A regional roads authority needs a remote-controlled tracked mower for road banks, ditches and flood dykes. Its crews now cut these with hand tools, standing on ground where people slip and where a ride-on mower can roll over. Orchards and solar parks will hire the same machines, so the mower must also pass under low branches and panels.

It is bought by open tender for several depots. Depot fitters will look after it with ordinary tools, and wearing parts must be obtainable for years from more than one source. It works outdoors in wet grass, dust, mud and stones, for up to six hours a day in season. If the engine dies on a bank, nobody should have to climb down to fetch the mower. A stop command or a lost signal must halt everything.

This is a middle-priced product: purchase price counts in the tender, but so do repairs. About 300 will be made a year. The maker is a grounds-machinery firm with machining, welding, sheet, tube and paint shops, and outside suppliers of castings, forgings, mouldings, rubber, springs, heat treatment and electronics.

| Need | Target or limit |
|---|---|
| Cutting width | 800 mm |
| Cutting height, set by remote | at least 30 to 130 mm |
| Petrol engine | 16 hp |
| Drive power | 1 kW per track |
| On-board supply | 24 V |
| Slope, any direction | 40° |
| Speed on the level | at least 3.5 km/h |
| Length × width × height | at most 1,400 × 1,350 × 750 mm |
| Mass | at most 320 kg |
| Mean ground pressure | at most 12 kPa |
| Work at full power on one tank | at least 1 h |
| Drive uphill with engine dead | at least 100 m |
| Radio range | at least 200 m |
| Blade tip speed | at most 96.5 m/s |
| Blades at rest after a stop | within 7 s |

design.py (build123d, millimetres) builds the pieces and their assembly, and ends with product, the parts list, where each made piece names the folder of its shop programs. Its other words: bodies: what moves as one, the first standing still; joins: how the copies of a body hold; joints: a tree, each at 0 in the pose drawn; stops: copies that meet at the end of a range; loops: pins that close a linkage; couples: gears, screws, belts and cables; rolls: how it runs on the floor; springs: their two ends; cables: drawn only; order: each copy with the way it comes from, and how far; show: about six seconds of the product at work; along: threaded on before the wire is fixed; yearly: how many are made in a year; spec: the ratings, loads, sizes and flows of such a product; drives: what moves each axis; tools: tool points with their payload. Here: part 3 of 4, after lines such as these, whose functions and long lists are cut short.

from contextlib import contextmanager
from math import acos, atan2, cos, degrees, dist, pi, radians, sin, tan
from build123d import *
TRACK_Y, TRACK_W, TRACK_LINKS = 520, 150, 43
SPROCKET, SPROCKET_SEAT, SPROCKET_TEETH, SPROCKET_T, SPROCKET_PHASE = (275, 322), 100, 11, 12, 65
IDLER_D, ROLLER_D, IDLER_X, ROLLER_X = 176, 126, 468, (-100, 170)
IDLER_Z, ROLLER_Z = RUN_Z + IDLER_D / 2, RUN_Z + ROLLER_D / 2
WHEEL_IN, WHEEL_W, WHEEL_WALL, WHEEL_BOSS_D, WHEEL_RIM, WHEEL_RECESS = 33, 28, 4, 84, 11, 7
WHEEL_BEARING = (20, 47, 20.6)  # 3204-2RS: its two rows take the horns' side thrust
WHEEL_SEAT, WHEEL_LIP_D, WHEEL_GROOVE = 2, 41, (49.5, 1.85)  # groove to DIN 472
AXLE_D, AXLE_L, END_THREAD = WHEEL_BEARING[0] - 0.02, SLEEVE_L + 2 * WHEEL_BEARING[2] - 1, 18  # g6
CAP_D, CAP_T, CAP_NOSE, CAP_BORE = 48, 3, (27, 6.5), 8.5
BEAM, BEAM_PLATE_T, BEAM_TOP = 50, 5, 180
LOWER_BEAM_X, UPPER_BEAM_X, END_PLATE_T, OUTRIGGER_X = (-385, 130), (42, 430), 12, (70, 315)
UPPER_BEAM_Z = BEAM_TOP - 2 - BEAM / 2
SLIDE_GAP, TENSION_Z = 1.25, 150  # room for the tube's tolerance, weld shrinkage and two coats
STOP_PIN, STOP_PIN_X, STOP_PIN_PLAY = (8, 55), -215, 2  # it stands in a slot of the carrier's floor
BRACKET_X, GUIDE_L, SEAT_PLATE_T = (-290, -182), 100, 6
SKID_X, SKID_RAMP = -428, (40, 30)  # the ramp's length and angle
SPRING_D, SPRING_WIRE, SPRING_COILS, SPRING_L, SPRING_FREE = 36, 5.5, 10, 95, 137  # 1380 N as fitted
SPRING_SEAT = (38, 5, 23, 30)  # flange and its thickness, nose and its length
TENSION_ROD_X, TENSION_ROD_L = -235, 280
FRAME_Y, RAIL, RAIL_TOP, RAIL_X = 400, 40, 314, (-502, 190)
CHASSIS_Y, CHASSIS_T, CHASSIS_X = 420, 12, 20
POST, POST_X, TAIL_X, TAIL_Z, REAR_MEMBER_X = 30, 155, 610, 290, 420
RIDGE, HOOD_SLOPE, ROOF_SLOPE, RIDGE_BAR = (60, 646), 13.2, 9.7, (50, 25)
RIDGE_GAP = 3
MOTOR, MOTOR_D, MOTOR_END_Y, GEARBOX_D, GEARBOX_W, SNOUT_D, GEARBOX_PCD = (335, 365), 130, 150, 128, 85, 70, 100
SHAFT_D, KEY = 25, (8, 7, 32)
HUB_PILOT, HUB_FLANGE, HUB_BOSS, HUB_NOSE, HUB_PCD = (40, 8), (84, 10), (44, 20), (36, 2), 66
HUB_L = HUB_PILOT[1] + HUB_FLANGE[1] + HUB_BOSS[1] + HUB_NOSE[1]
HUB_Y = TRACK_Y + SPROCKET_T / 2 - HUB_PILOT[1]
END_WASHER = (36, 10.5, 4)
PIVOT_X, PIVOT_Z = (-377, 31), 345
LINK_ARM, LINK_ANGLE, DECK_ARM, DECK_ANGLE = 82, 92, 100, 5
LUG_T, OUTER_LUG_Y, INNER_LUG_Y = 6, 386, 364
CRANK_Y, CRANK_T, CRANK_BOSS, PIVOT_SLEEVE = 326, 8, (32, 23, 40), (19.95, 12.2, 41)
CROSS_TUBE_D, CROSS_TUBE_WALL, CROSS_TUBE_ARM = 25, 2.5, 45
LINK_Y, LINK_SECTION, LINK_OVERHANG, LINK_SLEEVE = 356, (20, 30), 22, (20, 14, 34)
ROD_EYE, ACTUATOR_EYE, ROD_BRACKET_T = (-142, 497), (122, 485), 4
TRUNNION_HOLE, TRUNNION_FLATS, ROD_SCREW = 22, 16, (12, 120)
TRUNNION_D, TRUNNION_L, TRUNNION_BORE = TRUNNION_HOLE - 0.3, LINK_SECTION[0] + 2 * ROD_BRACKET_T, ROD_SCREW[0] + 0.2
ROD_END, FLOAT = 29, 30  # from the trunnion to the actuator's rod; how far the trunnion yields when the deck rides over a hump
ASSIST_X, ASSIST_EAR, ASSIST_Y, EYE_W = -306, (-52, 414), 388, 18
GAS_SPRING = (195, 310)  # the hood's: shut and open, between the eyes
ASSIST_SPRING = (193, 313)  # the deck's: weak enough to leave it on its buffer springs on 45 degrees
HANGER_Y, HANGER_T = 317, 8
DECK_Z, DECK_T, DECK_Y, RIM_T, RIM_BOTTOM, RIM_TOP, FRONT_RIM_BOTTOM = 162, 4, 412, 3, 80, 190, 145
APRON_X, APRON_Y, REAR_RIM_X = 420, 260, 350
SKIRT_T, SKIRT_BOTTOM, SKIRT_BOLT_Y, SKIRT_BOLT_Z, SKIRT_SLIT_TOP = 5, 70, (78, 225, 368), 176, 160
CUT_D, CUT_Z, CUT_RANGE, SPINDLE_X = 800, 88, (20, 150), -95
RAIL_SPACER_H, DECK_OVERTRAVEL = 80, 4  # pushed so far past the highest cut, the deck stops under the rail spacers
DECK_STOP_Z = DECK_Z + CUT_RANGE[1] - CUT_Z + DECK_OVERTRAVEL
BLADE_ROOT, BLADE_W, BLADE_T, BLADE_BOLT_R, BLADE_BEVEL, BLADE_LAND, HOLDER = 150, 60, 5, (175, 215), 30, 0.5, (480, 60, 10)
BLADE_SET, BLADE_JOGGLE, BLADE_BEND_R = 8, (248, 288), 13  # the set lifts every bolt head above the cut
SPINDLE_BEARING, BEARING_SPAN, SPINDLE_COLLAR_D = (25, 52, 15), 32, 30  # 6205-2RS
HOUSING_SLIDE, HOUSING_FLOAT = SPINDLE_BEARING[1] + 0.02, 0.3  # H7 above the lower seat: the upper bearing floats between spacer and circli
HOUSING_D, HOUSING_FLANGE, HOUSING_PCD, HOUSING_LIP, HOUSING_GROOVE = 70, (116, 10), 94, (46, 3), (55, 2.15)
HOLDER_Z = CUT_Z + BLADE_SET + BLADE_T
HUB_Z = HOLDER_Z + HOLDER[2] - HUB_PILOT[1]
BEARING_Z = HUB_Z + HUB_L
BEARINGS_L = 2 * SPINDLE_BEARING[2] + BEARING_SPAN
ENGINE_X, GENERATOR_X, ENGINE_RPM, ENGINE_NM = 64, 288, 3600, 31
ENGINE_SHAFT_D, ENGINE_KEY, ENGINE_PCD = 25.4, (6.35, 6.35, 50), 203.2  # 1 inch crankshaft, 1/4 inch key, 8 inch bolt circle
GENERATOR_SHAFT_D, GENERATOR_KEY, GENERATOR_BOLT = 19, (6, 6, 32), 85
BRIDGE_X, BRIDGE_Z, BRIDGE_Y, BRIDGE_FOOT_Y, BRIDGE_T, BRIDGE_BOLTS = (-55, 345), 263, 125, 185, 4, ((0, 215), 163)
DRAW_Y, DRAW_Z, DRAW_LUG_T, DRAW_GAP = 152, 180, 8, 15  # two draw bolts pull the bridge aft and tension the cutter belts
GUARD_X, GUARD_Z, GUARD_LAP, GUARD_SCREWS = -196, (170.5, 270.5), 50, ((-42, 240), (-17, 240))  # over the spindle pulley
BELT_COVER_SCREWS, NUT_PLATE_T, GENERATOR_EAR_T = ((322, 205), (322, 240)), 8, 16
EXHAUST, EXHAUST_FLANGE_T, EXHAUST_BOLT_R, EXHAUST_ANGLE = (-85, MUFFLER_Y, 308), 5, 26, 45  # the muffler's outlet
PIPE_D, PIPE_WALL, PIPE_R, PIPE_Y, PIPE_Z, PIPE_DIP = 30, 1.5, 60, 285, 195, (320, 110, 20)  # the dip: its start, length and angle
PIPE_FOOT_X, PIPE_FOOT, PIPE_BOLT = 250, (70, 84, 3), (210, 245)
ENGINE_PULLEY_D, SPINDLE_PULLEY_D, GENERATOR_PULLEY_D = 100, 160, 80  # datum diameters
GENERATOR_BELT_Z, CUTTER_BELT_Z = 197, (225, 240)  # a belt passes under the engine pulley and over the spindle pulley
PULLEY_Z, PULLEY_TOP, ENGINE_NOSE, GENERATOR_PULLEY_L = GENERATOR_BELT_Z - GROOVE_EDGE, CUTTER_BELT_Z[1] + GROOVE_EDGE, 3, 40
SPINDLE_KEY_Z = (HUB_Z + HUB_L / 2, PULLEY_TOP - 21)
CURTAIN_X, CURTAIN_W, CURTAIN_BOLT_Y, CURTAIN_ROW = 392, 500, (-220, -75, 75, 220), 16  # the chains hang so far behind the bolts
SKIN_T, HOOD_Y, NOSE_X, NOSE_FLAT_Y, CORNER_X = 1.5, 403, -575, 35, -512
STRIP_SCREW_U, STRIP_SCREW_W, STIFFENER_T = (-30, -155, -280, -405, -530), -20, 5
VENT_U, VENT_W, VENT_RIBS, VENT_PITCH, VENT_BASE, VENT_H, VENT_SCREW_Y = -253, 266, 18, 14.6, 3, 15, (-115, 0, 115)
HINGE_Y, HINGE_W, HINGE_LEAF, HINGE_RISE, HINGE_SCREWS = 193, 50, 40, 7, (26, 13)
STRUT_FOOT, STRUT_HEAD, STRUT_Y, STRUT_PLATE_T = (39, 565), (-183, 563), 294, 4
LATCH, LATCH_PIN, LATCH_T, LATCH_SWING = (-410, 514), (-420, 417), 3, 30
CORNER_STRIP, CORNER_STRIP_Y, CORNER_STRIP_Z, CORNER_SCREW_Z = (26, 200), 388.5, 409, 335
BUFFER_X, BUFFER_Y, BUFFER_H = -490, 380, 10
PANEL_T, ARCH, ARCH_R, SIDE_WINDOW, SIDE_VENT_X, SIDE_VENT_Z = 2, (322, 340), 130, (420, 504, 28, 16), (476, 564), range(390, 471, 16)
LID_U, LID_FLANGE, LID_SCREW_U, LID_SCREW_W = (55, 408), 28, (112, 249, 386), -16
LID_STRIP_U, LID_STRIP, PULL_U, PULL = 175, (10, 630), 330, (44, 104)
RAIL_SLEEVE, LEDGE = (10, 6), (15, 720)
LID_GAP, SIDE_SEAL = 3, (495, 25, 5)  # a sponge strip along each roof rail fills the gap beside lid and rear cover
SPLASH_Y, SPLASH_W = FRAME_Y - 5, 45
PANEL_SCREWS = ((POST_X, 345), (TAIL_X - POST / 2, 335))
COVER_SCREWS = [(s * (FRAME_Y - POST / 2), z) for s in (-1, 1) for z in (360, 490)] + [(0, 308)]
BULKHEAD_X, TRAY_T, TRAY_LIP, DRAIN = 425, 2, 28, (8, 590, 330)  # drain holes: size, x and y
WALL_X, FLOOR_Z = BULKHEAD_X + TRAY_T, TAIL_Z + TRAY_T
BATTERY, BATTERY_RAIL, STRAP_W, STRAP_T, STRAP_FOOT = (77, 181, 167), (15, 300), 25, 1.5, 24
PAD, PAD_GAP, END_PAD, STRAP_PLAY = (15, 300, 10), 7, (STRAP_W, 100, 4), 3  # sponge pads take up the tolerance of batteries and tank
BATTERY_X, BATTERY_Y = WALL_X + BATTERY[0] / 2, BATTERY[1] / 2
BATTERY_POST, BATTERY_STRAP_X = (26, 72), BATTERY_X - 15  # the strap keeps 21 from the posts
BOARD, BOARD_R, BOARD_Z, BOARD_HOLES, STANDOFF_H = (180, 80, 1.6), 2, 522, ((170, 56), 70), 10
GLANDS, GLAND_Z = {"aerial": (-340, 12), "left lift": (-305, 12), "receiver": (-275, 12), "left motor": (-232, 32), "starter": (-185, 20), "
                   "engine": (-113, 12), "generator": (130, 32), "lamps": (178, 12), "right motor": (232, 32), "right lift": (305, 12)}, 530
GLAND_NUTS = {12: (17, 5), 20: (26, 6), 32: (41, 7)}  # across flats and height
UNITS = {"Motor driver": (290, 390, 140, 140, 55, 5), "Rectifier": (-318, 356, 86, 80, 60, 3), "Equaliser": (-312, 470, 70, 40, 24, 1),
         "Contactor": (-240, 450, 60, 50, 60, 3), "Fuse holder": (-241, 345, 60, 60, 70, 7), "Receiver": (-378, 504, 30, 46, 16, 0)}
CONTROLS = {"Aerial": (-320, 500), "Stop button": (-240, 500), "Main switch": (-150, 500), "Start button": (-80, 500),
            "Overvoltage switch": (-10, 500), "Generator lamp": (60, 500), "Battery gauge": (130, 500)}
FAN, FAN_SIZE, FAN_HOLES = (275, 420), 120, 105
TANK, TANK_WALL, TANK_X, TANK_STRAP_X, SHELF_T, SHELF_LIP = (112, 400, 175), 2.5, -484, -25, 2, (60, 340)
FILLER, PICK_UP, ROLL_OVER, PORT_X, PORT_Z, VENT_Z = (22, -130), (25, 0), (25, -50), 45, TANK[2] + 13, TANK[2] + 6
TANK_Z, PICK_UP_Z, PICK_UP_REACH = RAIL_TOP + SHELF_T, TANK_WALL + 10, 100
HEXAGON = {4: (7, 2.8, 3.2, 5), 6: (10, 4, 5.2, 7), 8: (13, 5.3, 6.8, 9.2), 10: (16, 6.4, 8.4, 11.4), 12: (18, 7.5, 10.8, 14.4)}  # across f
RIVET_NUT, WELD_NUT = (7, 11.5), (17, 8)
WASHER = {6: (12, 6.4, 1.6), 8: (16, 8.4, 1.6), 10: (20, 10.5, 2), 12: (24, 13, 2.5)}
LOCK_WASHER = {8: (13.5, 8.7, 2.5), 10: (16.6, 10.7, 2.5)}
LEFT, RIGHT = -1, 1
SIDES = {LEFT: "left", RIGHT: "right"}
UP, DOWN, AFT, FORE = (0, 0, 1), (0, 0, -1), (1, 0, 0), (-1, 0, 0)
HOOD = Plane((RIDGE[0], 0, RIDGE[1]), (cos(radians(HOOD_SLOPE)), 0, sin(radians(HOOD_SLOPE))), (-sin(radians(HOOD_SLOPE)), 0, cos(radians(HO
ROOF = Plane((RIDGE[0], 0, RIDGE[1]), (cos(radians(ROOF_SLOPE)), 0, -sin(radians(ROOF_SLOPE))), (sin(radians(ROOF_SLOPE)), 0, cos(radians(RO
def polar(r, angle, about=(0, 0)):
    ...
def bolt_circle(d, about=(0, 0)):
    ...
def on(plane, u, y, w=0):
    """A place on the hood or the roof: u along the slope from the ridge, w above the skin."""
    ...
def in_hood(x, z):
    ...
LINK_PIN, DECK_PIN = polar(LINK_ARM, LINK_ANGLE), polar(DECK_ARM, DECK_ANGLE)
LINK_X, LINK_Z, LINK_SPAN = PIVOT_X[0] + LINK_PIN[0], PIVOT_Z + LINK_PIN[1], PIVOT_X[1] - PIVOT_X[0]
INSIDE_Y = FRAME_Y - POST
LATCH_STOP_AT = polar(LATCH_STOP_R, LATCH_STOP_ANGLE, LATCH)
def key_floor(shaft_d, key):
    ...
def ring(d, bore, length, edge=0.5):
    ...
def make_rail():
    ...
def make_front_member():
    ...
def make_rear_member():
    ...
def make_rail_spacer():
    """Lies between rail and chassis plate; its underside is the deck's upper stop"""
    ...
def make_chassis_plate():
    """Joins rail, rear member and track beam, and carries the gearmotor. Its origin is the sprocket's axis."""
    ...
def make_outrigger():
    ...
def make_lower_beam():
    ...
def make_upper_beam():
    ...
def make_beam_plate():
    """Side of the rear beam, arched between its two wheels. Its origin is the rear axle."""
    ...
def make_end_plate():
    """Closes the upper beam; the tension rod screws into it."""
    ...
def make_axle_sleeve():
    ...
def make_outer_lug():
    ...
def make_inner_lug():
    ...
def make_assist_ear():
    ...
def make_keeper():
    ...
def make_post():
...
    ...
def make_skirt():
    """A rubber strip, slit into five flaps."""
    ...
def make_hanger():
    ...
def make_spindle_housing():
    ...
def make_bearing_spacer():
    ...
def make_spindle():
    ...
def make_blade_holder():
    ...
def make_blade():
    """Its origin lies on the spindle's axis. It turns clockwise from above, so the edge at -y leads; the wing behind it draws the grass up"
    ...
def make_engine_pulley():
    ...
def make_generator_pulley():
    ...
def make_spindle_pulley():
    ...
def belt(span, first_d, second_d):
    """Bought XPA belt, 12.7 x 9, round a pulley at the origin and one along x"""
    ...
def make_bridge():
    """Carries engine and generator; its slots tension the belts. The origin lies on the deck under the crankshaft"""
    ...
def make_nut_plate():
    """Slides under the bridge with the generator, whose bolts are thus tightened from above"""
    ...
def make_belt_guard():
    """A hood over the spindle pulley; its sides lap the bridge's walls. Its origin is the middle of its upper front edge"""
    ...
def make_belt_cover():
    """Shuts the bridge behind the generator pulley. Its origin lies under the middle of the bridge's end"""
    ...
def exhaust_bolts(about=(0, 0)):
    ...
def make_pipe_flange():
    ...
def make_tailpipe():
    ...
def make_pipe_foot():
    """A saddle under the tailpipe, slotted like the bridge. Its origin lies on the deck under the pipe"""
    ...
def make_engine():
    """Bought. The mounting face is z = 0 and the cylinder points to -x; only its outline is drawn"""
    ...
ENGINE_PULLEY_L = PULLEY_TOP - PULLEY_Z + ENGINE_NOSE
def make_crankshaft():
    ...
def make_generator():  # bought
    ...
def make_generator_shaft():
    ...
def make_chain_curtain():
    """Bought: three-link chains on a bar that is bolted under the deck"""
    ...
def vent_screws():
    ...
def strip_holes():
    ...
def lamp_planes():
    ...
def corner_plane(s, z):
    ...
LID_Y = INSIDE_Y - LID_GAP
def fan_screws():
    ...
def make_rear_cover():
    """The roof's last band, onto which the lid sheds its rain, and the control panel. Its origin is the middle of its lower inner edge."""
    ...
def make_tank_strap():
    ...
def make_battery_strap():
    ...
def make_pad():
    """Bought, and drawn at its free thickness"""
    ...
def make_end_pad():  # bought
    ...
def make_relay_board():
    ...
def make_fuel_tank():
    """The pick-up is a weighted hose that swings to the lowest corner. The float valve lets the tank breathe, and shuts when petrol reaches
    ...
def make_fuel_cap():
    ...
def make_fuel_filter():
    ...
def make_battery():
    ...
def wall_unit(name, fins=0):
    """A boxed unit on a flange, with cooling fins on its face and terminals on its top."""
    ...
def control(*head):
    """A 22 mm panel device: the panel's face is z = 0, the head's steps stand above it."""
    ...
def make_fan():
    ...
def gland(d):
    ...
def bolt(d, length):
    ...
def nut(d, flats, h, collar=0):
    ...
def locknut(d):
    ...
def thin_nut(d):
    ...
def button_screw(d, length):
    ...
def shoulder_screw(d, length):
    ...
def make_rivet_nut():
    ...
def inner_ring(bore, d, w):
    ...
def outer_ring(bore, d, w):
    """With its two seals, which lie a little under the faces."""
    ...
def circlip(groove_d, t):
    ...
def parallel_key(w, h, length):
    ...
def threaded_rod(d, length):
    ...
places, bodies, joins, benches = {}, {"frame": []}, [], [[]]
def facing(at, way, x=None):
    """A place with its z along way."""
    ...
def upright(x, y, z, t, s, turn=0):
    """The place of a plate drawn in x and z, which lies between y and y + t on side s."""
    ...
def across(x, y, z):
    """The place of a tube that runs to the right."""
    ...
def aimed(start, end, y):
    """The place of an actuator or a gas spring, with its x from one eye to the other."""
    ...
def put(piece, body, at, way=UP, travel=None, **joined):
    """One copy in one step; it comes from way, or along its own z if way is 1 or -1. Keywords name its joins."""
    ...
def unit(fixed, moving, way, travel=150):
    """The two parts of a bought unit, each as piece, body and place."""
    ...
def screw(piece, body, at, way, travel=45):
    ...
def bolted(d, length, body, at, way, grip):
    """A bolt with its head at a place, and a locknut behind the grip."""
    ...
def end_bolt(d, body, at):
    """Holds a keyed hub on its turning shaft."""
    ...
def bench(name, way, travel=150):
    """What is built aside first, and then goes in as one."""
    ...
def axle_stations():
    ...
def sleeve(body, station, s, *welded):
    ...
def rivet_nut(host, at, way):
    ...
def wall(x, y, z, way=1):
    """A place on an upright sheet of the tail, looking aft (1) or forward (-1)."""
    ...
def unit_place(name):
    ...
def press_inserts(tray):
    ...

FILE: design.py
def weld_frame():
    """MIG welds, in a jig."""
    rail_z, outer = RAIL_TOP - RAIL / 2, TRACK_Y + BEAM / 2
    front = put("Front member", "frame", across(RAIL_X[0] + RAIL / 2, RAIL - FRAME_Y, rail_z))
    rails, plates, tail_rails, posts = {}, {}, {}, {}
    for s in SIDES:
        out = (0, s, 0)
        rails[s] = put("Rail", "frame", Pos(RAIL_X[0], s * (FRAME_Y - RAIL / 2), rail_z), weld=[front])
        spacer = put("Rail spacer", "frame", Pos(CHASSIS_X, s * (FRAME_Y + CHASSIS_Y) / 2, DECK_STOP_Z + RAIL_SPACER_H / 2), out, weld=[rails[s]])
        plates[s] = put("Chassis plate", "frame", upright(SPROCKET[0], CHASSIS_Y, SPROCKET[1], CHASSIS_T, s), out, weld=[spacer])
    rear = put("Rear member", "frame", across(REAR_MEMBER_X, -CHASSIS_Y, TAIL_Z - RAIL / 2), AFT, weld=plates.values())
    for s in SIDES:
        out = (0, s, 0)
        arms = [put("Outrigger", "frame", Pos(x, s * (CHASSIS_Y + CHASSIS_T), UPPER_BEAM_Z) * Rot(0, 0, s * 90), out, weld=[plates[s]]) for x in OUTRIGGER_X]
        inner = put("Beam plate", "frame", upright(IDLER_X, outer - BEAM - BEAM_PLATE_T, IDLER_Z, BEAM_PLATE_T, s), out, weld=arms)
        lower = put("Lower beam", "frame", Pos(LOWER_BEAM_X[0], s * TRACK_Y, ROLLER_Z), out, weld=[inner])
        upper = put("Upper beam", "frame", Pos(UPPER_BEAM_X[0], s * TRACK_Y, UPPER_BEAM_Z), out, weld=[inner])
        put("End plate", "frame", Location(Plane.YZ.offset(UPPER_BEAM_X[0] - END_PLATE_T)) * Pos(s * TRACK_Y, TENSION_Z), out, weld=[upper, lower])
        cheek = put("Beam plate", "frame", upright(IDLER_X, outer, IDLER_Z, BEAM_PLATE_T, s), out, weld=[lower, upper])
        sleeve("frame", "front roller", s, lower)
        for station in ("rear roller", "tail wheel"):
            sleeve("frame", station, s, inner, cheek)
        put("Assist ear", "frame", upright(ASSIST_EAR[0], ASSIST_Y - EYE_W / 2 - 1 - LUG_T, ASSIST_EAR[1], LUG_T, s), weld=[rails[s]])
        for x, flip in zip(PIVOT_X, (0, 1)):
            put("Inner lug", "frame", upright(x, INNER_LUG_Y, PIVOT_Z, LUG_T, s), weld=[rails[s]])
            put("Outer lug", "frame", upright(x, OUTER_LUG_Y, PIVOT_Z, LUG_T, s) * Pos(0, 0, LUG_T * flip) * Rot(0, 180 * flip, 0), weld=[rails[s]])
        post = put("Post", "frame", facing((POST_X, s * (FRAME_Y - POST / 2), RAIL_TOP), FORE), weld=[rails[s]])
        put("Actuator lug", "frame", upright(ACTUATOR_EYE[0], INSIDE_Y - CRANK_T, ACTUATOR_EYE[1], CRANK_T, s), weld=[post])
        tail_rails[s] = put("Tail rail", "frame", Pos(REAR_MEMBER_X - RAIL / 2 + 5, s * (FRAME_Y - POST / 2), TAIL_Z + POST / 2), weld=[rear])
        posts[s] = [post, put("Tail post", "frame", facing((TAIL_X - POST / 2, s * (FRAME_Y - POST / 2), TAIL_Z + POST), FORE), weld=[tail_rails[s]])]
        put("Keeper", "frame", upright(LATCH_PIN[0], OUTER_LUG_Y, LATCH_PIN[1], LUG_T, s), weld=[rails[s]])
    with bench("tray", UP, 400):
        tray = put("Tray", "frame", Pos(BULKHEAD_X, 0, TAIL_Z), weld=[rear, *tail_rails.values()])
        press_inserts(tray)
    put("Battery rail", "frame", across(WALL_X + BATTERY[0] + PAD_GAP + BATTERY_RAIL[0] / 2, -BATTERY_RAIL[1] / 2, FLOOR_Z + BATTERY_RAIL[0] / 2), weld=[tray])
    roof_rails = [put("Roof rail", "frame", Location(ROOF) * Pos(RIDGE_GAP, s * (FRAME_Y - POST / 2), -POST / 2), weld=posts[s]) for s in SIDES]
    bar = put("Ridge bar", "frame", Location(ROOF) * across(RIDGE_GAP + RIDGE_BAR[0] / 2, -INSIDE_Y, -RIDGE_BAR[1] / 2), weld=roof_rails)
    put("Lid ledge", "frame", Location(ROOF) * across(RIDGE_GAP + RIDGE_BAR[0] + LEDGE[0] / 2, -LEDGE[1] / 2, -SKIN_T - LEDGE[0] / 2), ROOF.z_dir, weld=[bar])
    for s in SIDES:
        for u in LID_SCREW_U:
            put("Rail sleeve", "frame", facing(on(ROOF, u, s * INSIDE_Y, LID_SCREW_W), (0, s, 0)), 1, 40, weld=[roof_rails[s > 0]])  # dressed flush
        put("Splash plate", "frame", upright(WALL_X, SPLASH_Y, TAIL_Z + POST, TRAY_T, s), (0, s, 0), weld=[tray, tail_rails[s]])
        put("Strut hanger", "frame", upright(STRUT_FOOT[0], STRUT_Y + EYE_W / 2 + 1, STRUT_FOOT[1], STRUT_PLATE_T, s), DOWN, weld=[bar])
    with bench("shelf", UP):
        shelf = put("Tank shelf", "frame", Pos(TANK_X, 0, RAIL_TOP), weld=[front])
        for y in strap_screws(TANK_SPAN):
            put("Clinch nut M5", "frame", facing((TANK_X + TANK_STRAP_X, y, RAIL_TOP), DOWN), 1, 20, press=[shelf])

    # After coating. A rivet nut's upset collar is left out
    for y in hinge_screws():
        rivet_nut(bar, on(ROOF, HINGE_SCREWS[0], y), ROOF.z_dir)
    for s in SIDES:
        for post, (x, z) in zip(posts[s], PANEL_SCREWS):
            rivet_nut(post, (x, s * FRAME_Y, z), (0, s, 0))
    for y, z in COVER_SCREWS[:-1]:
        rivet_nut(posts[RIGHT if y > 0 else LEFT][1], (TAIL_X, y, z), AFT)


def fit_tensioner(s):
    carrier, adjuster, y = f"{SIDES[s]} carrier", f"{SIDES[s]} adjuster", s * TRACK_Y
    seat_x = BRACKET_X[1] + SPRING_L
    with bench(adjuster, FORE, 60):
        put("Tension rod", "frame", facing((TENSION_ROD_X, y, TENSION_Z), FORE))  # set fast in the end plate with thread-locker
        put("Spring seat", adjuster, facing((seat_x + SPRING_SEAT[1], y, TENSION_Z), FORE), 1, 180)
        for k, body in enumerate((adjuster, f"{SIDES[s]} jam nut")):
            screw("Nut M12", body, (seat_x + SPRING_SEAT[1] + k * HEXAGON[12][2], y, TENSION_Z), AFT, 180)
    put("Track spring", carrier, facing((BRACKET_X[1], y, TENSION_Z), AFT), FORE, 180)
    with bench(carrier, FORE, 300):
        cheek = put("Carrier cheek", carrier, upright(-IDLER_X, TRACK_Y - CARRIER_W / 2 - BEAM_PLATE_T, IDLER_Z, BEAM_PLATE_T, s))
        inside = [put("Guide plate", carrier, Pos(x, y, z), (0, s, 0), weld=[cheek]) for x, z in (
            (LOWER_BEAM_X[0] + GUIDE_L / 2 - 10, GUIDE_Z[1]), (BRACKET_X[1] - GUIDE_L / 2, BEAM_TOP - BEAM_PLATE_T))]
        inside.append(put("Skid plate", carrier, Pos(SKID_X, y, GUIDE_Z[0]), (0, s, 0), weld=[cheek]))
        inside.append(put("Seat plate", carrier, Location(Plane.YZ.offset(BRACKET_X[1] - SEAT_PLATE_T)) * Pos(y, TENSION_Z), (0, s, 0), weld=[cheek]))
        put("Recoil sleeve", carrier, facing((BRACKET_X[1] - SEAT_PLATE_T, y, TENSION_Z), AFT), AFT, weld=inside[-1:])  # welded from the front, clear of the spring
        other = put("Carrier cheek", carrier, upright(-IDLER_X, TRACK_Y + CARRIER_W / 2, IDLER_Z, BEAM_PLATE_T, s), (0, s, 0), weld=inside)
        sleeve(carrier, "idler", s, cheek, other)
    put("Stop pin", "frame", Pos(STOP_PIN_X, y, GUIDE_Z[0] + 0.5), DOWN, 60, press=[f"Lower beam-{1 + (s > 0)}"])


def wheel_name(s, station, k):
    return f"{SIDES[s]} {station} {'outer' if k == s else 'inner'}"

def fit_wheels(s):
    for station, (x, z) in axle_stations().items():
        fixed = f"{SIDES[s]} carrier" if station == "idler" else "frame"
        put("Axle", fixed, facing((x, s * (TRACK_Y - AXLE_L / 2), z), (0, s, 0)), 1)
        for k in (-s, s):
            body, at = wheel_name(s, station, k), facing((x, s * TRACK_Y + k * WHEEL_IN, z), (0, k, 0))
            with bench(body, (0, k, 0), 25):
                hub = put("Wheel hub", body, at)
                put("Roller" if z == ROLLER_Z else "End wheel", body, at, 1, overmould=[hub])
                seat = at * Pos(0, 0, WHEEL_SEAT)
                joins.append([unit(("Wheel bearing inner", fixed, seat), ("Wheel bearing outer", body, seat), (0, k, 0), 40)[1], hub, "press"])
                put("Circlip 47", body, seat * Pos(0, 0, WHEEL_BEARING[2]), 1, 20)
            cap = at * Pos(0, 0, WHEEL_SEAT + WHEEL_BEARING[2] + CAP_NOSE[1] + CAP_T)
            put("Hub cap", fixed, cap * Rot(180, 0, 0), -1, 15)
            put("Bolt M8x25", fixed, cap, 1, 30)


def fit_drive(s):
    body, out, (x, z) = f"{SIDES[s]} sprocket", (0, s, 0), SPROCKET

    def shaft(y, angle=SPROCKET_PHASE):
        return facing((x, s * y, z), out, (cos(radians(angle)), 0, sin(radians(angle))))

    unit(("Gearmotor", "frame", shaft(CHASSIS_Y, MOTOR_ANGLE)), ("Gearmotor shaft", body, shaft(CHASSIS_Y)), [(0, -s * 142, 0), (-10, 0, 0), (0, 0, -450)])
    for bx, bz in bolt_circle(GEARBOX_PCD, SPROCKET):
        screw("Bolt M10x30", "frame", (bx, s * (CHASSIS_Y + CHASSIS_T), bz), out)
    put("Key 8x7", body, shaft(HUB_Y + HUB_L / 2) * Pos(key_floor(SHAFT_D, KEY), 0, 0), (cos(radians(SPROCKET_PHASE)), 0, sin(radians(SPROCKET_PHASE))), 20)
    with bench(body, out, 60):
        put("Sprocket", body, upright(x, TRACK_Y - SPROCKET_T / 2, z, SPROCKET_T, s, SPROCKET_PHASE))
        put("Drive hub", body, shaft(HUB_Y), 1)
        for p in bolt_circle(HUB_PCD):
            put("Bolt M8x20", body, shaft(HUB_Y + HUB_PILOT[1] + HUB_FLANGE[1]) * Pos(*p), 1, 45)
    put("End washer", body, shaft(HUB_Y + HUB_L), 1, 20)
    end_bolt(10, body, shaft(HUB_Y + HUB_L + END_WASHER[2]))


def crank_body(x, s):
    return "front cranks" if x == PIVOT_X[0] else f"{SIDES[s]} crank"


def fit_cranks(x, sides):
    body, boss_y = crank_body(x, sides[0]), INNER_LUG_Y - PIVOT_SLEEVE[2]
    with bench(body, [(0, -sides[0] * 100, 0), (0, 0, -450)] if len(sides) == 1 else [(110, 0, 0), (0, 0, 300)]):
        cranks, bosses = [], {}
        for s in sides:
            cranks.append(put("Crank", body, upright(x, CRANK_Y, PIVOT_Z, CRANK_T, s)))
            bosses[s] = put("Crank boss", body, facing((x, s * (boss_y + 0.5), PIVOT_Z), (0, s, 0)), 1, weld=cranks[-1:])
        if len(sides) > 1:
            tx, tz = polar(CROSS_TUBE_ARM, LINK_ANGLE, (x, PIVOT_Z))
            put("Cross tube", body, facing((tx, -CRANK_Y, tz), (0, 1, 0)), FORE, weld=cranks)
        for s, crank in zip(sides, cranks):
            put("Bush 20x40", body, facing((x, s * (boss_y + 0.5), PIVOT_Z), (0, s, 0)), 1, press=[bosses[s]])
            put("Bush 12x8", body, facing((x + DECK_PIN[0], s * CRANK_Y, PIVOT_Z + DECK_PIN[1]), (0, s, 0)), 1, press=[crank])
            put("Pivot sleeve", "frame", facing((x, s * boss_y, PIVOT_Z), (0, s, 0)), 1)
    for s in sides:
        put("Lug spacer", "frame", facing((x, s * (INNER_LUG_Y + LUG_T), PIVOT_Z), (0, s, 0)), UP, 40)
        screw("Washer M12", "frame", (x, s * (OUTER_LUG_Y + LUG_T), PIVOT_Z), (0, s, 0), 30)
        screw("Bolt M12x90", "frame", (x, s * (OUTER_LUG_Y + LUG_T + WASHER[12][2]), PIVOT_Z), (0, s, 0), 100)
        screw("Washer M12", "frame", (x, s * boss_y, PIVOT_Z), (0, -s, 0), 30)
        screw("Locknut M12", "frame", (x, s * (boss_y - WASHER[12][2]), PIVOT_Z), (0, -s, 0), 30)


def gas_spring(piece, name, foot, head, y, way, travel=150):
    return unit((piece, f"{name} tube", aimed(foot, head, y)), (f"{piece} rod", f"{name} rod", aimed(head, foot, y)), way, travel)


def rod_place(s):
    """At the trunnion, with x pointing ahead along the actuator."""
    return aimed(ROD_EYE, ACTUATOR_EYE, s * LINK_Y) * Rot(0, 0, 180)


def on_rod(s, ahead):
    return rod_place(s) * Location(Plane.YZ.offset(ahead))


def fit_link(s):
    side, out, inner = SIDES[s], (0, s, 0), LINK_Y - LINK_SECTION[0] / 2
    body, pin_y = f"{side} link", CRANK_Y + CRANK_T + LINK_SLEEVE[2] + 1
    with bench(body, [(0, 0, 70), (0, s * 200, 0)]):
        link = put("Lift link", body, Pos(LINK_X - LINK_OVERHANG, s * LINK_Y, LINK_Z))
        seats = [facing((x + LINK_PIN[0], s * (CRANK_Y + CRANK_T + 0.5), LINK_Z), out) for x in PIVOT_X]
        sleeves = [put("Link sleeve", body, at, 1, weld=[link]) for at in seats]
        put("Assist boss", body, facing((ASSIST_X, s * inner, LINK_Z), out), 1, weld=[link])
        for y in (inner - ROD_BRACKET_T, inner + LINK_SECTION[0]):
            put("Rod bracket", body, upright(ROD_EYE[0], y, ROD_EYE[1], ROD_BRACKET_T, s), weld=[link])
        for at, seat in zip(seats, sleeves):
            put("Bush 12x30", body, at * Pos(0, 0, 2), 1, press=[seat])
    for x in PIVOT_X:
        screw("Shoulder screw 12x35", crank_body(x, s), (x + LINK_PIN[0], s * pin_y, LINK_Z), out, 60)
        screw("Thin nut M10", crank_body(x, s), (x + LINK_PIN[0], s * CRANK_Y, LINK_Z), (0, -s, 0), 20)
    unit(("Actuator", f"{side} actuator", aimed(ACTUATOR_EYE, ROD_EYE, s * LINK_Y) * Rot(180, 0, 0)),
         ("Actuator rod", f"{side} rod", rod_place(s)), [(0, 0, 45), (-150, 0, 0), (0, 0, 200)])
    put("Shoulder screw 10x12", "frame", facing((ACTUATOR_EYE[0], s * (INSIDE_Y - CRANK_T - 12), ACTUATOR_EYE[1]), (0, -s, 0)), [(0, -s * 90, 0), (0, 0, -450)])
    screw("Thin nut M8", "frame", (ACTUATOR_EYE[0], s * INSIDE_Y, ACTUATOR_EYE[1]), out, 20)
    put("Trunnion", f"{side} trunnion", rod_place(s) * Rot(90, 0, 0) * Pos(0, 0, -TRUNNION_L / 2), out, 40)
    put("Buffer spring", f"{side} rod", on_rod(s, -ROD_END), tuple(Plane(rod_place(s)).z_dir), 40)
    put("Float spring", f"{side} rod", on_rod(s, TRUNNION_FLATS / 2), 1, 20)
    put("Shoulder screw 12x120", f"{side} rod", on_rod(s, ROD_SCREW[1] - ROD_END), 1, 145)
    gas_spring("Assist gas spring", f"{side} assist", ASSIST_EAR, (ASSIST_X, LINK_Z), s * ASSIST_Y, out)
    for owner, (x, z) in (("frame", ASSIST_EAR), (body, (ASSIST_X, LINK_Z))):
        screw("Shoulder screw 8x20", owner, (x, s * (ASSIST_Y + EYE_W / 2 + 1), z), out, 30)


def weld_deck():
    top = put("Deck plate", "deck", Pos(SPINDLE_X, 0, DECK_Z - DECK_T))
    put("Front rim", "deck", Pos(0, 0, FRONT_RIM_BOTTOM), FORE, weld=[top])
    rims = [put("Side rim", "deck", Pos(0, 0, RIM_BOTTOM), (0, 1, 0), weld=[top]), put("Side rim", "deck", Pos(0, 0, DECK_Z) * Rot(180, 0, 0), (0, -1, 0), weld=[top])]
    put("Rear rim", "deck", wall(REAR_RIM_X, 0, RIM_BOTTOM), DOWN, weld=[top, *rims])
    for s in SIDES:
        put("Deck lug", "deck", wall(BRIDGE_X[1] + DRAW_GAP, s * DRAW_Y, DRAW_Z), weld=[top])
    for p in (*bridge_bolts(), PIPE_BOLT):
        put("Weld nut M10", "deck", facing((*p, DECK_Z - DECK_T), DOWN), 1, 20, weld=[top])
    for x in PIVOT_X:
        for s in SIDES:
            put("Hanger", "deck", upright(x + DECK_PIN[0], HANGER_Y, PIVOT_Z + DECK_PIN[1], HANGER_T, s), weld=[top])
    put("Skirt", "deck", Pos(0, 0, SKIRT_BOTTOM), FORE)
    for p in skirt_bolts(RIM_T + SKIRT_T):
        screw("Washer M8", "deck", p.origin, p.z_dir, 20)
        bolted(8, 30, "deck", p.offset(WASHER[8][2]).origin, p.z_dir, RIM_T + SKIRT_T + WASHER[8][2])
    put("Chain curtain", "deck", Pos(CURTAIN_X, 0, DECK_Z - DECK_T), DOWN)
    for y in CURTAIN_BOLT_Y:
        bolted(6, 16, "deck", (CURTAIN_X, y, DECK_Z), UP, DECK_T + 3)


def fit_cutter():
    def axis(z):
        return Pos(SPINDLE_X, 0, z)

    def bearing(z):
        return unit(("Spindle bearing outer", "deck", axis(z)), ("Spindle bearing inner", "cutter", axis(z)), UP, 80)

    housing = put("Spindle housing", "deck", axis(BEARING_Z - HOUSING_LIP[1]))
    for p in bolt_circle(HOUSING_PCD, (SPINDLE_X, 0)):
        bolted(8, 25, "deck", (*p, DECK_Z + HOUSING_FLANGE[1]), UP, HOUSING_FLANGE[1] + DECK_T)
    # Each ring is pressed by its own face: the lower bearing into the housing, the spindle into it on a sleeve through the lip, the upper bearing onto the spindle
    outer, lower = bearing(BEARING_Z)
    spindle = put("Spindle", "cutter", axis(HUB_Z + 0.5), press=[lower])
    put("Bearing spacer", "deck", axis(BEARING_Z + SPINDLE_BEARING[2]))
    joins.extend([[outer, housing, "press"], [bearing(BEARING_Z + BEARINGS_L - SPINDLE_BEARING[2])[1], spindle, "press"]])
    put("Circlip 52", "deck", axis(BEARING_Z + BEARINGS_L + HOUSING_FLOAT), UP, 60)
    for z in SPINDLE_KEY_Z:
        put("Key 8x7", "cutter", axis(z) * Pos(key_floor(SHAFT_D, KEY), 0, 0), AFT, 6)
    with bench("rotor", DOWN):
        put("Blade holder", "cutter", axis(HOLDER_Z))
        put("Drive hub", "cutter", axis(HUB_Z))
        for p in bolt_circle(HUB_PCD, (SPINDLE_X, 0)):
            screw("Bolt M8x20", "cutter", (*p, HOLDER_Z + HOLDER[2] + HUB_FLANGE[1]), UP)
        for turn in (0, 180):
            put("Blade", "cutter", axis(CUT_Z) * Rot(0, 0, turn), DOWN)
            for r in BLADE_BOLT_R:
                bolted(10, 30, "cutter", (*polar(r, turn, (SPINDLE_X, 0)), CUT_Z + BLADE_SET), DOWN, BLADE_T + HOLDER[2])
    put("Spindle pulley", "cutter", axis(PULLEY_TOP) * Rot(180, 0, 0), UP)
    for z, way in ((HUB_Z, DOWN), (PULLEY_TOP, UP)):
        screw("End washer", "cutter", (SPINDLE_X, 0, z), way)
        end_bolt(10, "cutter", facing((SPINDLE_X, 0, z + way[2] * END_WASHER[2]), way))


def slot_bolt(length, p, z):
    screw("Washer M10", "deck", (*p, z), UP)
    screw(f"Bolt M10x{length}", "deck", (*p, z + WASHER[10][2]), UP)


def fit_exhaust():
    with bench("tailpipe", [(0, 0, -8), (0, 200, 0)]):
        pipe = put("Tailpipe", "deck", Pos(EXHAUST))
        put("Pipe flange", "deck", Pos(EXHAUST) * Pos(0, 0, -EXHAUST_FLANGE_T), weld=[pipe])
        put("Pipe foot", "deck", Pos(PIPE_FOOT_X, PIPE_Y, DECK_Z), DOWN, weld=[pipe])
    for p in exhaust_bolts(EXHAUST):
        screw("Bolt M6x16", "deck", (*p, EXHAUST[2] - EXHAUST_FLANGE_T), DOWN)


def fit_power_unit():
    under = BRIDGE_Z - BRIDGE_T
    with bench("power unit", UP, 300):
        bridge = put("Bridge", "deck", Pos(ENGINE_X, 0, DECK_Z))
        for s in SIDES:
            put("Bridge lug", "deck", wall(BRIDGE_X[1] - DRAW_GAP, s * DRAW_Y, DRAW_Z), weld=[bridge])
            for x, z in GUARD_SCREWS + BELT_COVER_SCREWS:
                put("Clinch nut M5", "deck", facing((x, s * (BRIDGE_Y - BRIDGE_T), z), (0, -s, 0)), 1, 20, press=[bridge])
        unit(("Engine", "deck", Pos(ENGINE_X, 0, BRIDGE_Z)), ("Crankshaft", "crankshaft", Pos(ENGINE_X, 0, BRIDGE_Z)), UP)
        for x, y in bolt_circle(ENGINE_PCD):
            screw("Bolt M10x25", "deck", (ENGINE_X + x, y, under), DOWN)
        unit(("Generator", "deck", Pos(GENERATOR_X, 0, BRIDGE_Z)), ("Generator shaft", "generator", Pos(GENERATOR_X, 0, BRIDGE_Z)), UP)
        put("Nut plate", "deck", Pos(GENERATOR_X, 0, under - NUT_PLATE_T), DOWN)
        for s in SIDES:
            slot_bolt(35, (GENERATOR_X, s * GENERATOR_BOLT), BRIDGE_Z + GENERATOR_EAR_T)
        for body, x, key, piece, d, size, length in (("crankshaft", ENGINE_X, "Engine key", "Engine pulley", ENGINE_SHAFT_D, ENGINE_KEY, ENGINE_PULLEY_L),
                                                     ("generator", GENERATOR_X, "Key 6x6", "Generator pulley", GENERATOR_SHAFT_D, GENERATOR_KEY, GENERATOR_PULLEY_L)):
            put(key, body, Pos(x + key_floor(d, size), 0, PULLEY_Z + length / 2), AFT, 15)
            put(piece, body, Pos(x, 0, PULLEY_Z), DOWN)
        screw("End washer", "crankshaft", (ENGINE_X, 0, PULLEY_Z), DOWN)
        end_bolt(10, "crankshaft", facing((ENGINE_X, 0, PULLEY_Z - END_WASHER[2]), DOWN))
        screw("Wide washer M8", "generator", (GENERATOR_X, 0, PULLEY_Z), DOWN)
        end_bolt(8, "generator", facing((GENERATOR_X, 0, PULLEY_Z - 2), DOWN))
        fit_exhaust()
    # The belts are endless, and are laid on with the slots closed up
    put("Generator belt", "deck", Pos(ENGINE_X, 0, GENERATOR_BELT_Z), "wound")
    for z in CUTTER_BELT_Z:
        put("Cutter belt", "deck", Pos(SPINDLE_X, 0, z), "wound")
    for s in SIDES:
        put("Thin nut M8", "deck", wall(BRIDGE_X[1] - DRAW_GAP + DRAW_LUG_T, s * DRAW_Y, DRAW_Z), UP, 30)
        screw("Bolt M8x60", "deck", (BRIDGE_X[1] + DRAW_GAP + DRAW_LUG_T, s * DRAW_Y, DRAW_Z), AFT, 70)
    for p in bridge_bolts():
        slot_bolt(20, p, DECK_Z + BRIDGE_T)
    slot_bolt(20, PIPE_BOLT, DECK_Z + PIPE_FOOT[2])
    put("Belt guard", "deck", Pos(GUARD_X, 0, GUARD_Z[1]), [(-260, 0, 0), (0, 0, 400)])
    put("Belt cover", "deck", Pos(BRIDGE_X[1], 0, GUARD_Z[0]), AFT)
    for s in SIDES:
        for x, z in GUARD_SCREWS + BELT_COVER_SCREWS:
            screw("Screw M5x10", "deck", (x, s * (BRIDGE_Y + SKIN_T), z), (0, s, 0), 15)


def fit_strap(piece, x, floor, span, height, way):
    with bench(piece.lower(), way, 250):
        band = put(piece, "frame", Pos(x, 0, floor) * Rot(0, 0, 90))
        put("Pad", "frame", facing((x, 0, floor + height + PAD_GAP), DOWN), 1, 20, glue=[band])
        for s in SIDES:
            put("End pad", "frame", facing((x, s * span / 2, floor + height - END_PAD[1] / 2 - 10), (0, -s, 0)), 1, 20, glue=[band])
    for y in strap_screws(span):
        screw("Screw M5x8", "frame", (x, y, floor + STRAP_T), UP, 300)


def fit_tank():
    at = Pos(TANK_X, 0, TANK_Z)
    with bench("tank", UP, 200):
        put("Fuel tank", "frame", at)
        put("Fuel cap", "frame", at * Pos(*FILLER, TANK[2] + 2))
        put("Fuel filter", "frame", at * wall(PORT_X - 10, PICK_UP[1], PORT_Z), 1)
    fit_strap("Tank strap", TANK_X + TANK_STRAP_X, TANK_Z, TANK_SPAN, TANK[2], UP)


def fit_electrics():
    put("Relay board", "frame", wall(BULKHEAD_X + STANDOFF_H, 0, BOARD_Z), ROOF.x_dir, 250)
    for y, z in board_holes():
        screw("Screw M3x6", "frame", (BULKHEAD_X + STANDOFF_H + BOARD[2], y, BOARD_Z + z), AFT)
    for y, d in GLANDS.values():
        put(f"Gland M{d}", "frame", wall(BULKHEAD_X, y, GLAND_Z, -1), 1, 30)
        put(f"Gland nut M{d}", "frame", wall(WALL_X, y, GLAND_Z), 1, 30)
    for name in UNITS:
        put(name, "frame", unit_place(name), [(-40, 0, 0), (0, -100, 0)] if name == "Receiver" else [(70, 0, 0), (0, 0, 25), (200, 0, 0)])
        for p in unit_screws(name):
            put("Screw M4x8", "frame", unit_place(name) * Pos(*p, 3), 1, 80)
    put("Pad", "frame", facing((WALL_X + BATTERY[0] + PAD_GAP, 0, FLOOR_Z + PAD[0] / 2), FORE), UP, 400, glue=["Battery rail-1"])
    for s in SIDES:
        put("Battery", "frame", Pos(BATTERY_X, s * BATTERY_Y, FLOOR_Z), [(0, 0, 17), (70, 0, 0), (0, 0, 300)])
    fit_strap("Battery strap", BATTERY_STRAP_X, FLOOR_Z, BATTERY_SPAN, BATTERY[2], [(0, 0, 17), (105, 0, 0), (0, 0, 300)])


def fit_tail():
    face = TAIL_X + SKIN_T
    put("Lid seal", "frame", Pos(BULKHEAD_X, 0, BULKHEAD_TOP), glue=["Tray-1"])
    for n, s in enumerate(SIDES, 1):
        put("Side seal", "frame", Location(ROOF) * upright(LID_U[0], INSIDE_Y - SIDE_SEAL[2], 0, SIDE_SEAL[2], s), tuple(ROOF.z_dir), glue=[f"Roof rail-{n}"])
    with bench("rear cover", AFT, 250):
        put("Rear cover", "frame", Pos(TAIL_X, 0, TAIL_Z))
        for name, p in CONTROLS.items():
            put(name, "frame", wall(face, *p), 1, 60)
            put("Panel nut", "frame", wall(TAIL_X, *p, -1), 1, 50)
        put("Fan", "frame", wall(TAIL_X, *FAN, -1), 1, 50)
        for p in fan_screws():
            screw("Screw M4x35", "frame", (face, *p), AFT)
            screw("Locknut M4", "frame", (TAIL_X - 25, *p), FORE, 20)
    for p in COVER_SCREWS:
        screw("Screw M5x16" if p[0] else "Screw M5x8", "frame", (face, *p), AFT)
    with bench("lid", tuple(ROOF.z_dir)):
        lid = put("Lid", "frame", Location(ROOF))
        for s in SIDES:
            for u in LID_SCREW_U:
                put("Clinch nut M5", "frame", facing(on(ROOF, u, s * (LID_Y - SKIN_T), LID_SCREW_W), (0, -s, 0)), 1, 20, press=[lid])
        put("Lid strip", "frame", Location(ROOF) * Pos(LID_STRIP_U, 0, 0), 1, glue=[lid])  # acrylic foam tape
        put("Pull", "frame", Location(ROOF) * Pos(PULL_U, 0, 0), 1, glue=[lid])
    for s in SIDES:
        put("Side panel", "frame", upright(ARCH[0], FRAME_Y, ARCH[1], PANEL_T, s), UP, 400)
        for u in LID_SCREW_U:
            screw("Screw M5x40", "frame", on(ROOF, u, s * (FRAME_Y + PANEL_T), LID_SCREW_W), (0, s, 0))
        for x, z in PANEL_SCREWS:
            screw("Screw M5x16", "frame", (x, s * (FRAME_Y + PANEL_T), z), (0, s, 0), 18)


def fit_hood():
    skin, above, below = Location(HOOD), tuple(HOOD.z_dir), tuple(-HOOD.z_dir)
    latch_y, strut_pin, strut_nut = HOOD_Y + WASHER[6][2], STRUT_Y - EYE_W / 2 - 1, STRUT_Y + EYE_W / 2 + 1 + STRUT_PLATE_T
    for s in SIDES:
        put("Buffer", "frame", facing((BUFFER_X, s * BUFFER_Y, RAIL_TOP), DOWN), glue=[f"Rail-{1 + (s > 0)}"])
    with bench("hood", (-0.6, 0, 0.8), 500):
        hood = put("Hood", "hood", skin)
        put("Nose", "hood", Pos(NOSE_X, 0, 0), FORE, weld=[hood])  # TIG, ground flush
        put("Hood rib", "hood", skin * Pos(-HINGE_SCREWS[0], 0, -SKIN_T - STIFFENER_T), below, weld=[hood])
        for s in SIDES:
            u, w = in_hood(*STRUT_HEAD)
            put("Strut ear", "hood", skin * upright(u, STRUT_Y + EYE_W / 2 + 1, w, STRUT_PLATE_T, s, 180), below, weld=[hood])
            put("Hood foot", "hood", Pos(BUFFER_X, s * BUFFER_Y, RAIL_TOP + BUFFER_H + STIFFENER_T * (s < 0)) * Rot(180 * (s < 0), 0, 0), AFT, weld=[hood, "Nose-1"])
        for s, at in zip(SIDES, lamp_planes()):
            put("Lamp", "hood", at, 1, glue=["Nose-1"])  # acrylic foam tape
            corner = Location(corner_plane(s, CORNER_SCREW_Z))
            put("Clinch nut M4", "hood", corner * Pos(0, 0, -SKIN_T) * Rot(180, 0, 0), 1, 20, press=["Nose-1"])
            put("Corner strip", "hood", Location(corner_plane(s, CORNER_STRIP_Z)), 1, glue=["Nose-1"])
            put("Screw M4x8", "hood", corner * Pos(0, 0, SKIN_T), 1, 45)
            stiffener = put("Stiffener", "hood", skin * upright(0, HOOD_Y - SKIN_T - STIFFENER_T, 0, STIFFENER_T, s), [(0, -s * 10, 0), (0, 0, -60), (100, 0, 0)])
            for u, w in strip_holes():
                screw("Screw M5x8", "hood", on(HOOD, u, s * HOOD_Y, w), (0, s, 0))
            put("Latch stop", "hood", facing((LATCH_STOP_AT[0], s * (HOOD_Y - SKIN_T - STIFFENER_T), LATCH_STOP_AT[1]), (0, s, 0)), 1, 20, press=[stiffener])
        for u, y in vent_screws():
            put("Clinch nut M4", "hood", facing(on(HOOD, VENT_U + u, y, -SKIN_T), below), 1, 20, press=[hood])
        put("Vent cover", "hood", skin * Pos(VENT_U, 0, 0), above)
        for u, y in vent_screws():
            screw("Screw M4x8", "hood", on(HOOD, VENT_U + u, y, VENT_BASE), above)
        for s in SIDES:
            out = (0, s, 0)
            screw("Nylon washer M6", "hood", (LATCH[0], s * HOOD_Y, LATCH[1]), out)
            put("Latch", f"{SIDES[s]} latch", upright(LATCH[0], latch_y, LATCH[1], LATCH_T, s), out)
            screw("Wave washer", "hood", (LATCH[0], s * (latch_y + LATCH_T), LATCH[1]), out)
            screw("Screw M6x20", "hood", (LATCH[0], s * (latch_y + LATCH_T + 0.5), LATCH[1]), out)
            screw("Locknut M6", "hood", (LATCH[0], s * (HOOD_Y - SKIN_T - STIFFENER_T), LATCH[1]), (0, -s, 0))
            gas_spring("Gas spring", f"{SIDES[s]} strut", STRUT_FOOT, STRUT_HEAD, s * STRUT_Y, DOWN, 300)
            screw("Shoulder screw 8x20", "hood", (STRUT_HEAD[0], s * strut_pin, STRUT_HEAD[1]), (0, -s, 0))
            screw("Locknut M6", "hood", (STRUT_HEAD[0], s * strut_nut, STRUT_HEAD[1]), out, 20)
    for s in SIDES:
        unit(("Hinge", "frame", Location(ROOF) * Pos(0, s * HINGE_Y, 0)), ("Hinge leaf", "hood", skin * Pos(0, s * HINGE_Y, 0)), UP)
        put("Shoulder screw 8x20", "frame", facing((STRUT_FOOT[0], s * strut_pin, STRUT_FOOT[1]), (0, -s, 0)), [(0, -s * 40, 0), (150, 0, 0), (0, 0, 200)])
        screw("Locknut M6", "frame", (STRUT_FOOT[0], s * strut_nut, STRUT_FOOT[1]), (0, s, 0), 20)
        screw("Shoulder screw 8x20", "frame", (LATCH_PIN[0], s * (OUTER_LUG_Y + LUG_T + 20), LATCH_PIN[1]), (0, s, 0))
    for y in hinge_screws():
        for body, plane, way in (("frame", ROOF, 1), ("hood", HOOD, -1)):
            screw("Countersunk screw M5x16", body, on(plane, way * HINGE_SCREWS[0], y, 6), plane.z_dir)


def assemble():
    weld_frame()
    for s in SIDES:
        fit_tensioner(s)
        fit_wheels(s)
        fit_drive(s)
    fit_cranks(PIVOT_X[0], tuple(SIDES))
    for s in SIDES:
        fit_cranks(PIVOT_X[1], (s,))
        fit_link(s)
    with bench("deck", DOWN, 600):
        weld_deck()
        fit_cutter()
        fit_power_unit()
    for x in PIVOT_X:
        for s in SIDES:
            screw("Shoulder screw 12x10", "deck", (x + DECK_PIN[0], s * (HANGER_Y + HANGER_T + 10), PIVOT_Z + DECK_PIN[1]), (0, s, 0), 30)
            screw("Thin nut M10", "deck", (x + DECK_PIN[0], s * HANGER_Y, PIVOT_Z + DECK_PIN[1]), (0, -s, 0), 20)
    fit_tank()
    fit_electrics()
    fit_hood()
    fit_tail()
    for s in SIDES:
        put("Track", "frame", upright(0, TRACK_Y, 0, 0, s), "wound")  # endless, and levered on with the idler drawn back; it runs round


assemble()


def each(name, piece):
    return [at * piece for at in places[name]]


if __name__ == "__main__":
    assembly = Compound(children=[
        *each("Front member", make_front_member()),  # Front member
        *each("Rail", make_rail()),  # Rail
        *each("Rail spacer", make_rail_spacer()),  # Rail spacer
        *each("Chassis plate", make_chassis_plate()),  # Chassis plate
        *each("Rear member", make_rear_member()),  # Rear member
        *each("Outrigger", make_outrigger()),  # Outrigger
        *each("Beam plate", make_beam_plate()),  # Beam plate
        *each("Lower beam", make_lower_beam()),  # Lower beam
        *each("Upper beam", make_upper_beam()),  # Upper beam
        *each("End plate", make_end_plate()),  # End plate
        *each("Axle sleeve", make_axle_sleeve()),  # Axle sleeve
        *each("Assist ear", make_assist_ear()),  # Assist ear
        *each("Inner lug", make_inner_lug()),  # Inner lug
        *each("Outer lug", make_outer_lug()),  # Outer lug
        *each("Post", make_post()),  # Post
        *each("Actuator lug", make_actuator_lug()),  # Actuator lug
        *each("Tail rail", make_tail_rail()),  # Tail rail
        *each("Tail post", make_tail_post()),  # Tail post
        *each("Keeper", make_keeper()),  # Keeper
        *each("Tray", make_tray()),  # Tray
        *each("Battery rail", make_battery_rail()),  # Battery rail
        *each("Roof rail", make_roof_rail()),  # Roof rail
        *each("Ridge bar", make_ridge_bar()),  # Ridge bar
        *each("Rivet nut M5", make_rivet_nut()),  # Rivet nut M5
        *each("Lid ledge", make_lid_ledge()),  # Lid ledge
        *each("Splash plate", make_splash_plate()),  # Splash plate
        *each("Rail sleeve", make_rail_sleeve()),  # Rail sleeve
        *each("Strut hanger", make_strut_hanger()),  # Strut hanger
        *each("Tank shelf", make_tank_shelf()),  # Tank shelf
        *each("Tension rod", threaded_rod(12, TENSION_ROD_L)),  # Tension rod
        *each("Spring seat", make_spring_seat()),  # Spring seat
        *each("Nut M12", nut(12, HEXAGON[12][0], HEXAGON[12][2])),  # Nut M12
        *each("Recoil sleeve", make_recoil_sleeve()),  # Recoil sleeve
        *each("Track spring", make_track_spring()),  # Track spring
        *each("Carrier cheek", make_carrier_cheek()),  # Carrier cheek
        *each("Guide plate", make_guide_plate()),  # Guide plate
        *each("Skid plate", make_skid_plate()),  # Skid plate
        *each("Seat plate", make_seat_plate()),  # Seat plate
        *each("Stop pin", ring(STOP_PIN[0] + 0.05, 5, STOP_PIN[1])),  # Stop pin
        *each("Axle", make_axle()),  # Axle
        *each("Wheel hub", make_wheel_hub()),  # Wheel hub
        *each("End wheel", make_end_wheel()),  # End wheel
        *each("Wheel bearing inner", inner_ring(*WHEEL_BEARING)),  # Wheel bearing inner
        *each("Wheel bearing outer", outer_ring(*WHEEL_BEARING)),  # Wheel bearing outer
        *each("Circlip 47", circlip(WHEEL_GROOVE[0], 1.75)),  # Circlip 47
        *each("Hub cap", make_hub_cap()),  # Hub cap
        *each("Bolt M8x25", bolt(8, 25)),  # Bolt M8x25
        *each("Roller", make_roller()),  # Roller
        *each("Gearmotor", make_gearmotor()),  # Gearmotor
        *each("Gearmotor shaft", make_gearmotor_shaft()),  # Gearmotor shaft
        *each("Bolt M10x25", bolt(10, 25)),  # Bolt M10x25

        *each("Key 8x7", parallel_key(*KEY)),  # Key 8x7
        *each("Sprocket", make_sprocket()),  # Sprocket
        *each("Drive hub", make_drive_hub()),  # Drive hub
        *each("Bolt M8x20", bolt(8, 20)),  # Bolt M8x20
        *each("End washer", make_end_washer()),  # End washer
        *each("Lock washer M10", ring(*LOCK_WASHER[10], 0)),  # Lock washer M10
        *each("Bolt M10x20", bolt(10, 20)),  # Bolt M10x20
        *each("Crank", make_crank()),  # Crank
        *each("Crank boss", make_crank_boss()),  # Crank boss
        *each("Cross tube", make_cross_tube()),  # Cross tube
        *each("Bush 20x40", ring(23.05, 20, 40, 0)),  # Bush 20x40
        *each("Bush 12x8", ring(14.05, 12.02, 8, 0)),  # Bush 12x8
        *each("Pivot sleeve", make_pivot_sleeve()),  # Pivot sleeve
        *each("Lug spacer", make_lug_spacer()),  # Lug spacer
        *each("Bolt M12x90", bolt(12, 90)),  # Bolt M12x90
        *each("Washer M12", ring(*WASHER[12], 0)),  # Washer M12
        *each("Locknut M12", locknut(12)),  # Locknut M12
        *each("Lift link", make_lift_link()),  # Lift link
        *each("Link sleeve", make_link_sleeve()),  # Link sleeve
        *each("Assist boss", make_assist_boss()),  # Assist boss
        *each("Rod bracket", make_rod_bracket()),  # Rod bracket
        *each("Bush 12x30", ring(14.05, 12.02, 30, 0)),  # Bush 12x30
        *each("Shoulder screw 12x35", shoulder_screw(12, 35)),  # Shoulder screw 12x35
        *each("Thin nut M10", thin_nut(10)),  # Thin nut M10
        *each("Thin nut M8", thin_nut(8)),  # Thin nut M8
        *each("Actuator", make_actuator()),  # Actuator
        *each("Actuator rod", make_actuator_rod()),  # Actuator rod
        *each("Shoulder screw 10x12", shoulder_screw(10, 12)),  # Shoulder screw 10x12
        *each("Trunnion", make_trunnion()),  # Trunnion
        *each("Buffer spring", make_buffer_spring()),  # Buffer spring
        *each("Float spring", make_float_spring()),  # Float spring
        *each("Shoulder screw 12x120", shoulder_screw(*ROD_SCREW)),  # Shoulder screw 12x120
        *each("Locknut M8", locknut(8)),  # Locknut M8
        *each("Assist gas spring", make_gas_spring(*ASSIST_SPRING)),  # Assist gas spring
        *each("Assist gas spring rod", make_gas_spring_rod(ASSIST_SPRING[0])),  # Assist gas spring rod
        *each("Gas spring", make_gas_spring(*GAS_SPRING)),  # Gas spring
        *each("Gas spring rod", make_gas_spring_rod(GAS_SPRING[0])),  # Gas spring rod
        *each("Shoulder screw 8x20", shoulder_screw(8, 20)),  # Shoulder screw 8x20
        *each("Deck plate", make_deck_plate()),  # Deck plate
        *each("Front rim", make_front_rim()),  # Front rim
        *each("Side rim", make_side_rim()),  # Side rim
        *each("Rear rim", make_rear_rim()),  # Rear rim
        *each("Deck lug", make_deck_lug()),  # Deck lug
        *each("Weld nut M10", nut(10, *WELD_NUT)),  # Weld nut M10
        *each("Hanger", make_hanger()),  # Hanger
        *each("Skirt", make_skirt()),  # Skirt
        *each("Washer M8", ring(*WASHER[8], 0)),  # Washer M8
        *each("Bolt M8x30", bolt(8, 30)),  # Bolt M8x30
        *each("Chain curtain", make_chain_curtain()),  # Chain curtain
        *each("Bolt M6x16", bolt(6, 16)),  # Bolt M6x16
        *each("Locknut M6", locknut(6)),  # Locknut M6
        *each("Spindle housing", make_spindle_housing()),  # Spindle housing
        *each("Spindle", make_spindle()),  # Spindle
        *each("Bearing spacer", make_bearing_spacer()),  # Bearing spacer
        *each("Spindle bearing outer", outer_ring(*SPINDLE_BEARING)),  # Spindle bearing outer
        *each("Spindle bearing inner", inner_ring(*SPINDLE_BEARING)),  # Spindle bearing inner
        *each("Circlip 52", circlip(HOUSING_GROOVE[0], 2)),  # Circlip 52
        *each("Blade holder", make_blade_holder()),  # Blade holder
        *each("Blade", make_blade()),  # Blade
        *each("Bolt M10x30", bolt(10, 30)),  # Bolt M10x30
        *each("Locknut M10", locknut(10)),  # Locknut M10
        *each("Spindle pulley", make_spindle_pulley()),  # Spindle pulley
        *each("Bridge", make_bridge()),  # Bridge
        *each("Bridge lug", make_bridge_lug()),  # Bridge lug
        *each("Screw M4x8", button_screw(4, 8)),  # Screw M4x8
        *each("Engine", make_engine()),  # Engine
        *each("Crankshaft", make_crankshaft()),  # Crankshaft
        *each("Generator", make_generator()),  # Generator
        *each("Generator shaft", make_generator_shaft()),  # Generator shaft
        *each("Nut plate", make_nut_plate()),  # Nut plate
        *each("Bolt M10x35", bolt(10, 35)),  # Bolt M10x35
        *each("Washer M10", ring(*WASHER[10], 0)),  # Washer M10
        *each("Lock washer M8", ring(*LOCK_WASHER[8], 0)),  # Lock washer M8
        *each("Engine key", parallel_key(*ENGINE_KEY)),  # Engine key
        *each("Engine pulley", make_engine_pulley()),  # Engine pulley
        *each("Key 6x6", parallel_key(*GENERATOR_KEY)),  # Key 6x6
        *each("Generator pulley", make_generator_pulley()),  # Generator pulley
        *each("Wide washer M8", ring(30, 8.4, 2, 0)),  # Wide washer M8
        *each("Tailpipe", make_tailpipe()),  # Tailpipe
        *each("Pipe flange", make_pipe_flange()),  # Pipe flange
        *each("Pipe foot", make_pipe_foot()),  # Pipe foot
        *each("Generator belt", belt(GENERATOR_X - ENGINE_X, ENGINE_PULLEY_D, GENERATOR_PULLEY_D)),  # Generator belt
        *each("Cutter belt", belt(ENGINE_X - SPINDLE_X, SPINDLE_PULLEY_D, ENGINE_PULLEY_D)),  # Cutter belt
        *each("Bolt M8x60", bolt(8, 60)),  # Bolt M8x60
        *each("Belt guard", make_belt_guard()),  # Belt guard
        *each("Belt cover", make_belt_cover()),  # Belt cover
        *each("Screw M5x10", button_screw(5, 10)),  # Screw M5x10
        *each("Shoulder screw 12x10", shoulder_screw(12, 10)),  # Shoulder screw 12x10
        *each("Fuel tank", make_fuel_tank()),  # Fuel tank
        *each("Fuel cap", make_fuel_cap()),  # Fuel cap
        *each("Fuel filter", make_fuel_filter()),  # Fuel filter
        *each("Tank strap", make_tank_strap()),  # Tank strap
        *each("Pad", make_pad()),  # Pad
        *each("End pad", make_end_pad()),  # End pad
        *each("Screw M5x8", button_screw(5, 8)),  # Screw M5x8
        *each("Screw M5x16", button_screw(5, 16)),  # Screw M5x16
        *each("Standoff", ring(4.2, 3, STANDOFF_H, 0)),  # Standoff
        *each("Relay board", make_relay_board()),  # Relay board
        *each("Screw M3x6", button_screw(3, 6)),  # Screw M3x6
        *each("Gland M12", gland(12)),  # Gland M12
        *each("Gland nut M12", nut(12, *GLAND_NUTS[12])),  # Gland nut M12
        *each("Gland M20", gland(20)),  # Gland M20
        *each("Gland nut M20", nut(20, *GLAND_NUTS[20])),  # Gland nut M20
        *each("Gland M32", gland(32)),  # Gland M32
        *each("Gland nut M32", nut(32, *GLAND_NUTS[32])),  # Gland nut M32
        *each("Motor driver", wall_unit("Motor driver", fins=11)),  # Motor driver
        *each("Rectifier", wall_unit("Rectifier", fins=7)),  # Rectifier
        *each("Equaliser", wall_unit("Equaliser")),  # Equaliser
        *each("Contactor", wall_unit("Contactor")),  # Contactor
        *each("Fuse holder", wall_unit("Fuse holder")),  # Fuse holder
        *each("Receiver", wall_unit("Receiver")),  # Receiver
        *each("Battery", make_battery()),  # Battery
        *each("Battery strap", make_battery_strap()),  # Battery strap
        *each("Rear cover", make_rear_cover()),  # Rear cover
        *each("Aerial", control((36, 4), (30, 10))),  # Aerial
        *each("Stop button", control((30, 6), (20, 8), (40, 12))),  # Stop button
        *each("Panel nut", nut(22, 27, 6)),  # Panel nut
        *each("Main switch", control((30, 8), (14, 10))),  # Main switch
        *each("Start button", control((29, 6), (22, 3))),  # Start button
        *each("Overvoltage switch", control((29, 6), (22, 5))),  # Overvoltage switch
        *each("Generator lamp", control((29, 4), (26, 8))),  # Generator lamp
        *each("Battery gauge", control((32, 10))),  # Battery gauge
        *each("Fan", make_fan()),  # Fan
        *each("Screw M4x35", button_screw(4, 35)),  # Screw M4x35
        *each("Locknut M4", locknut(4)),  # Locknut M4
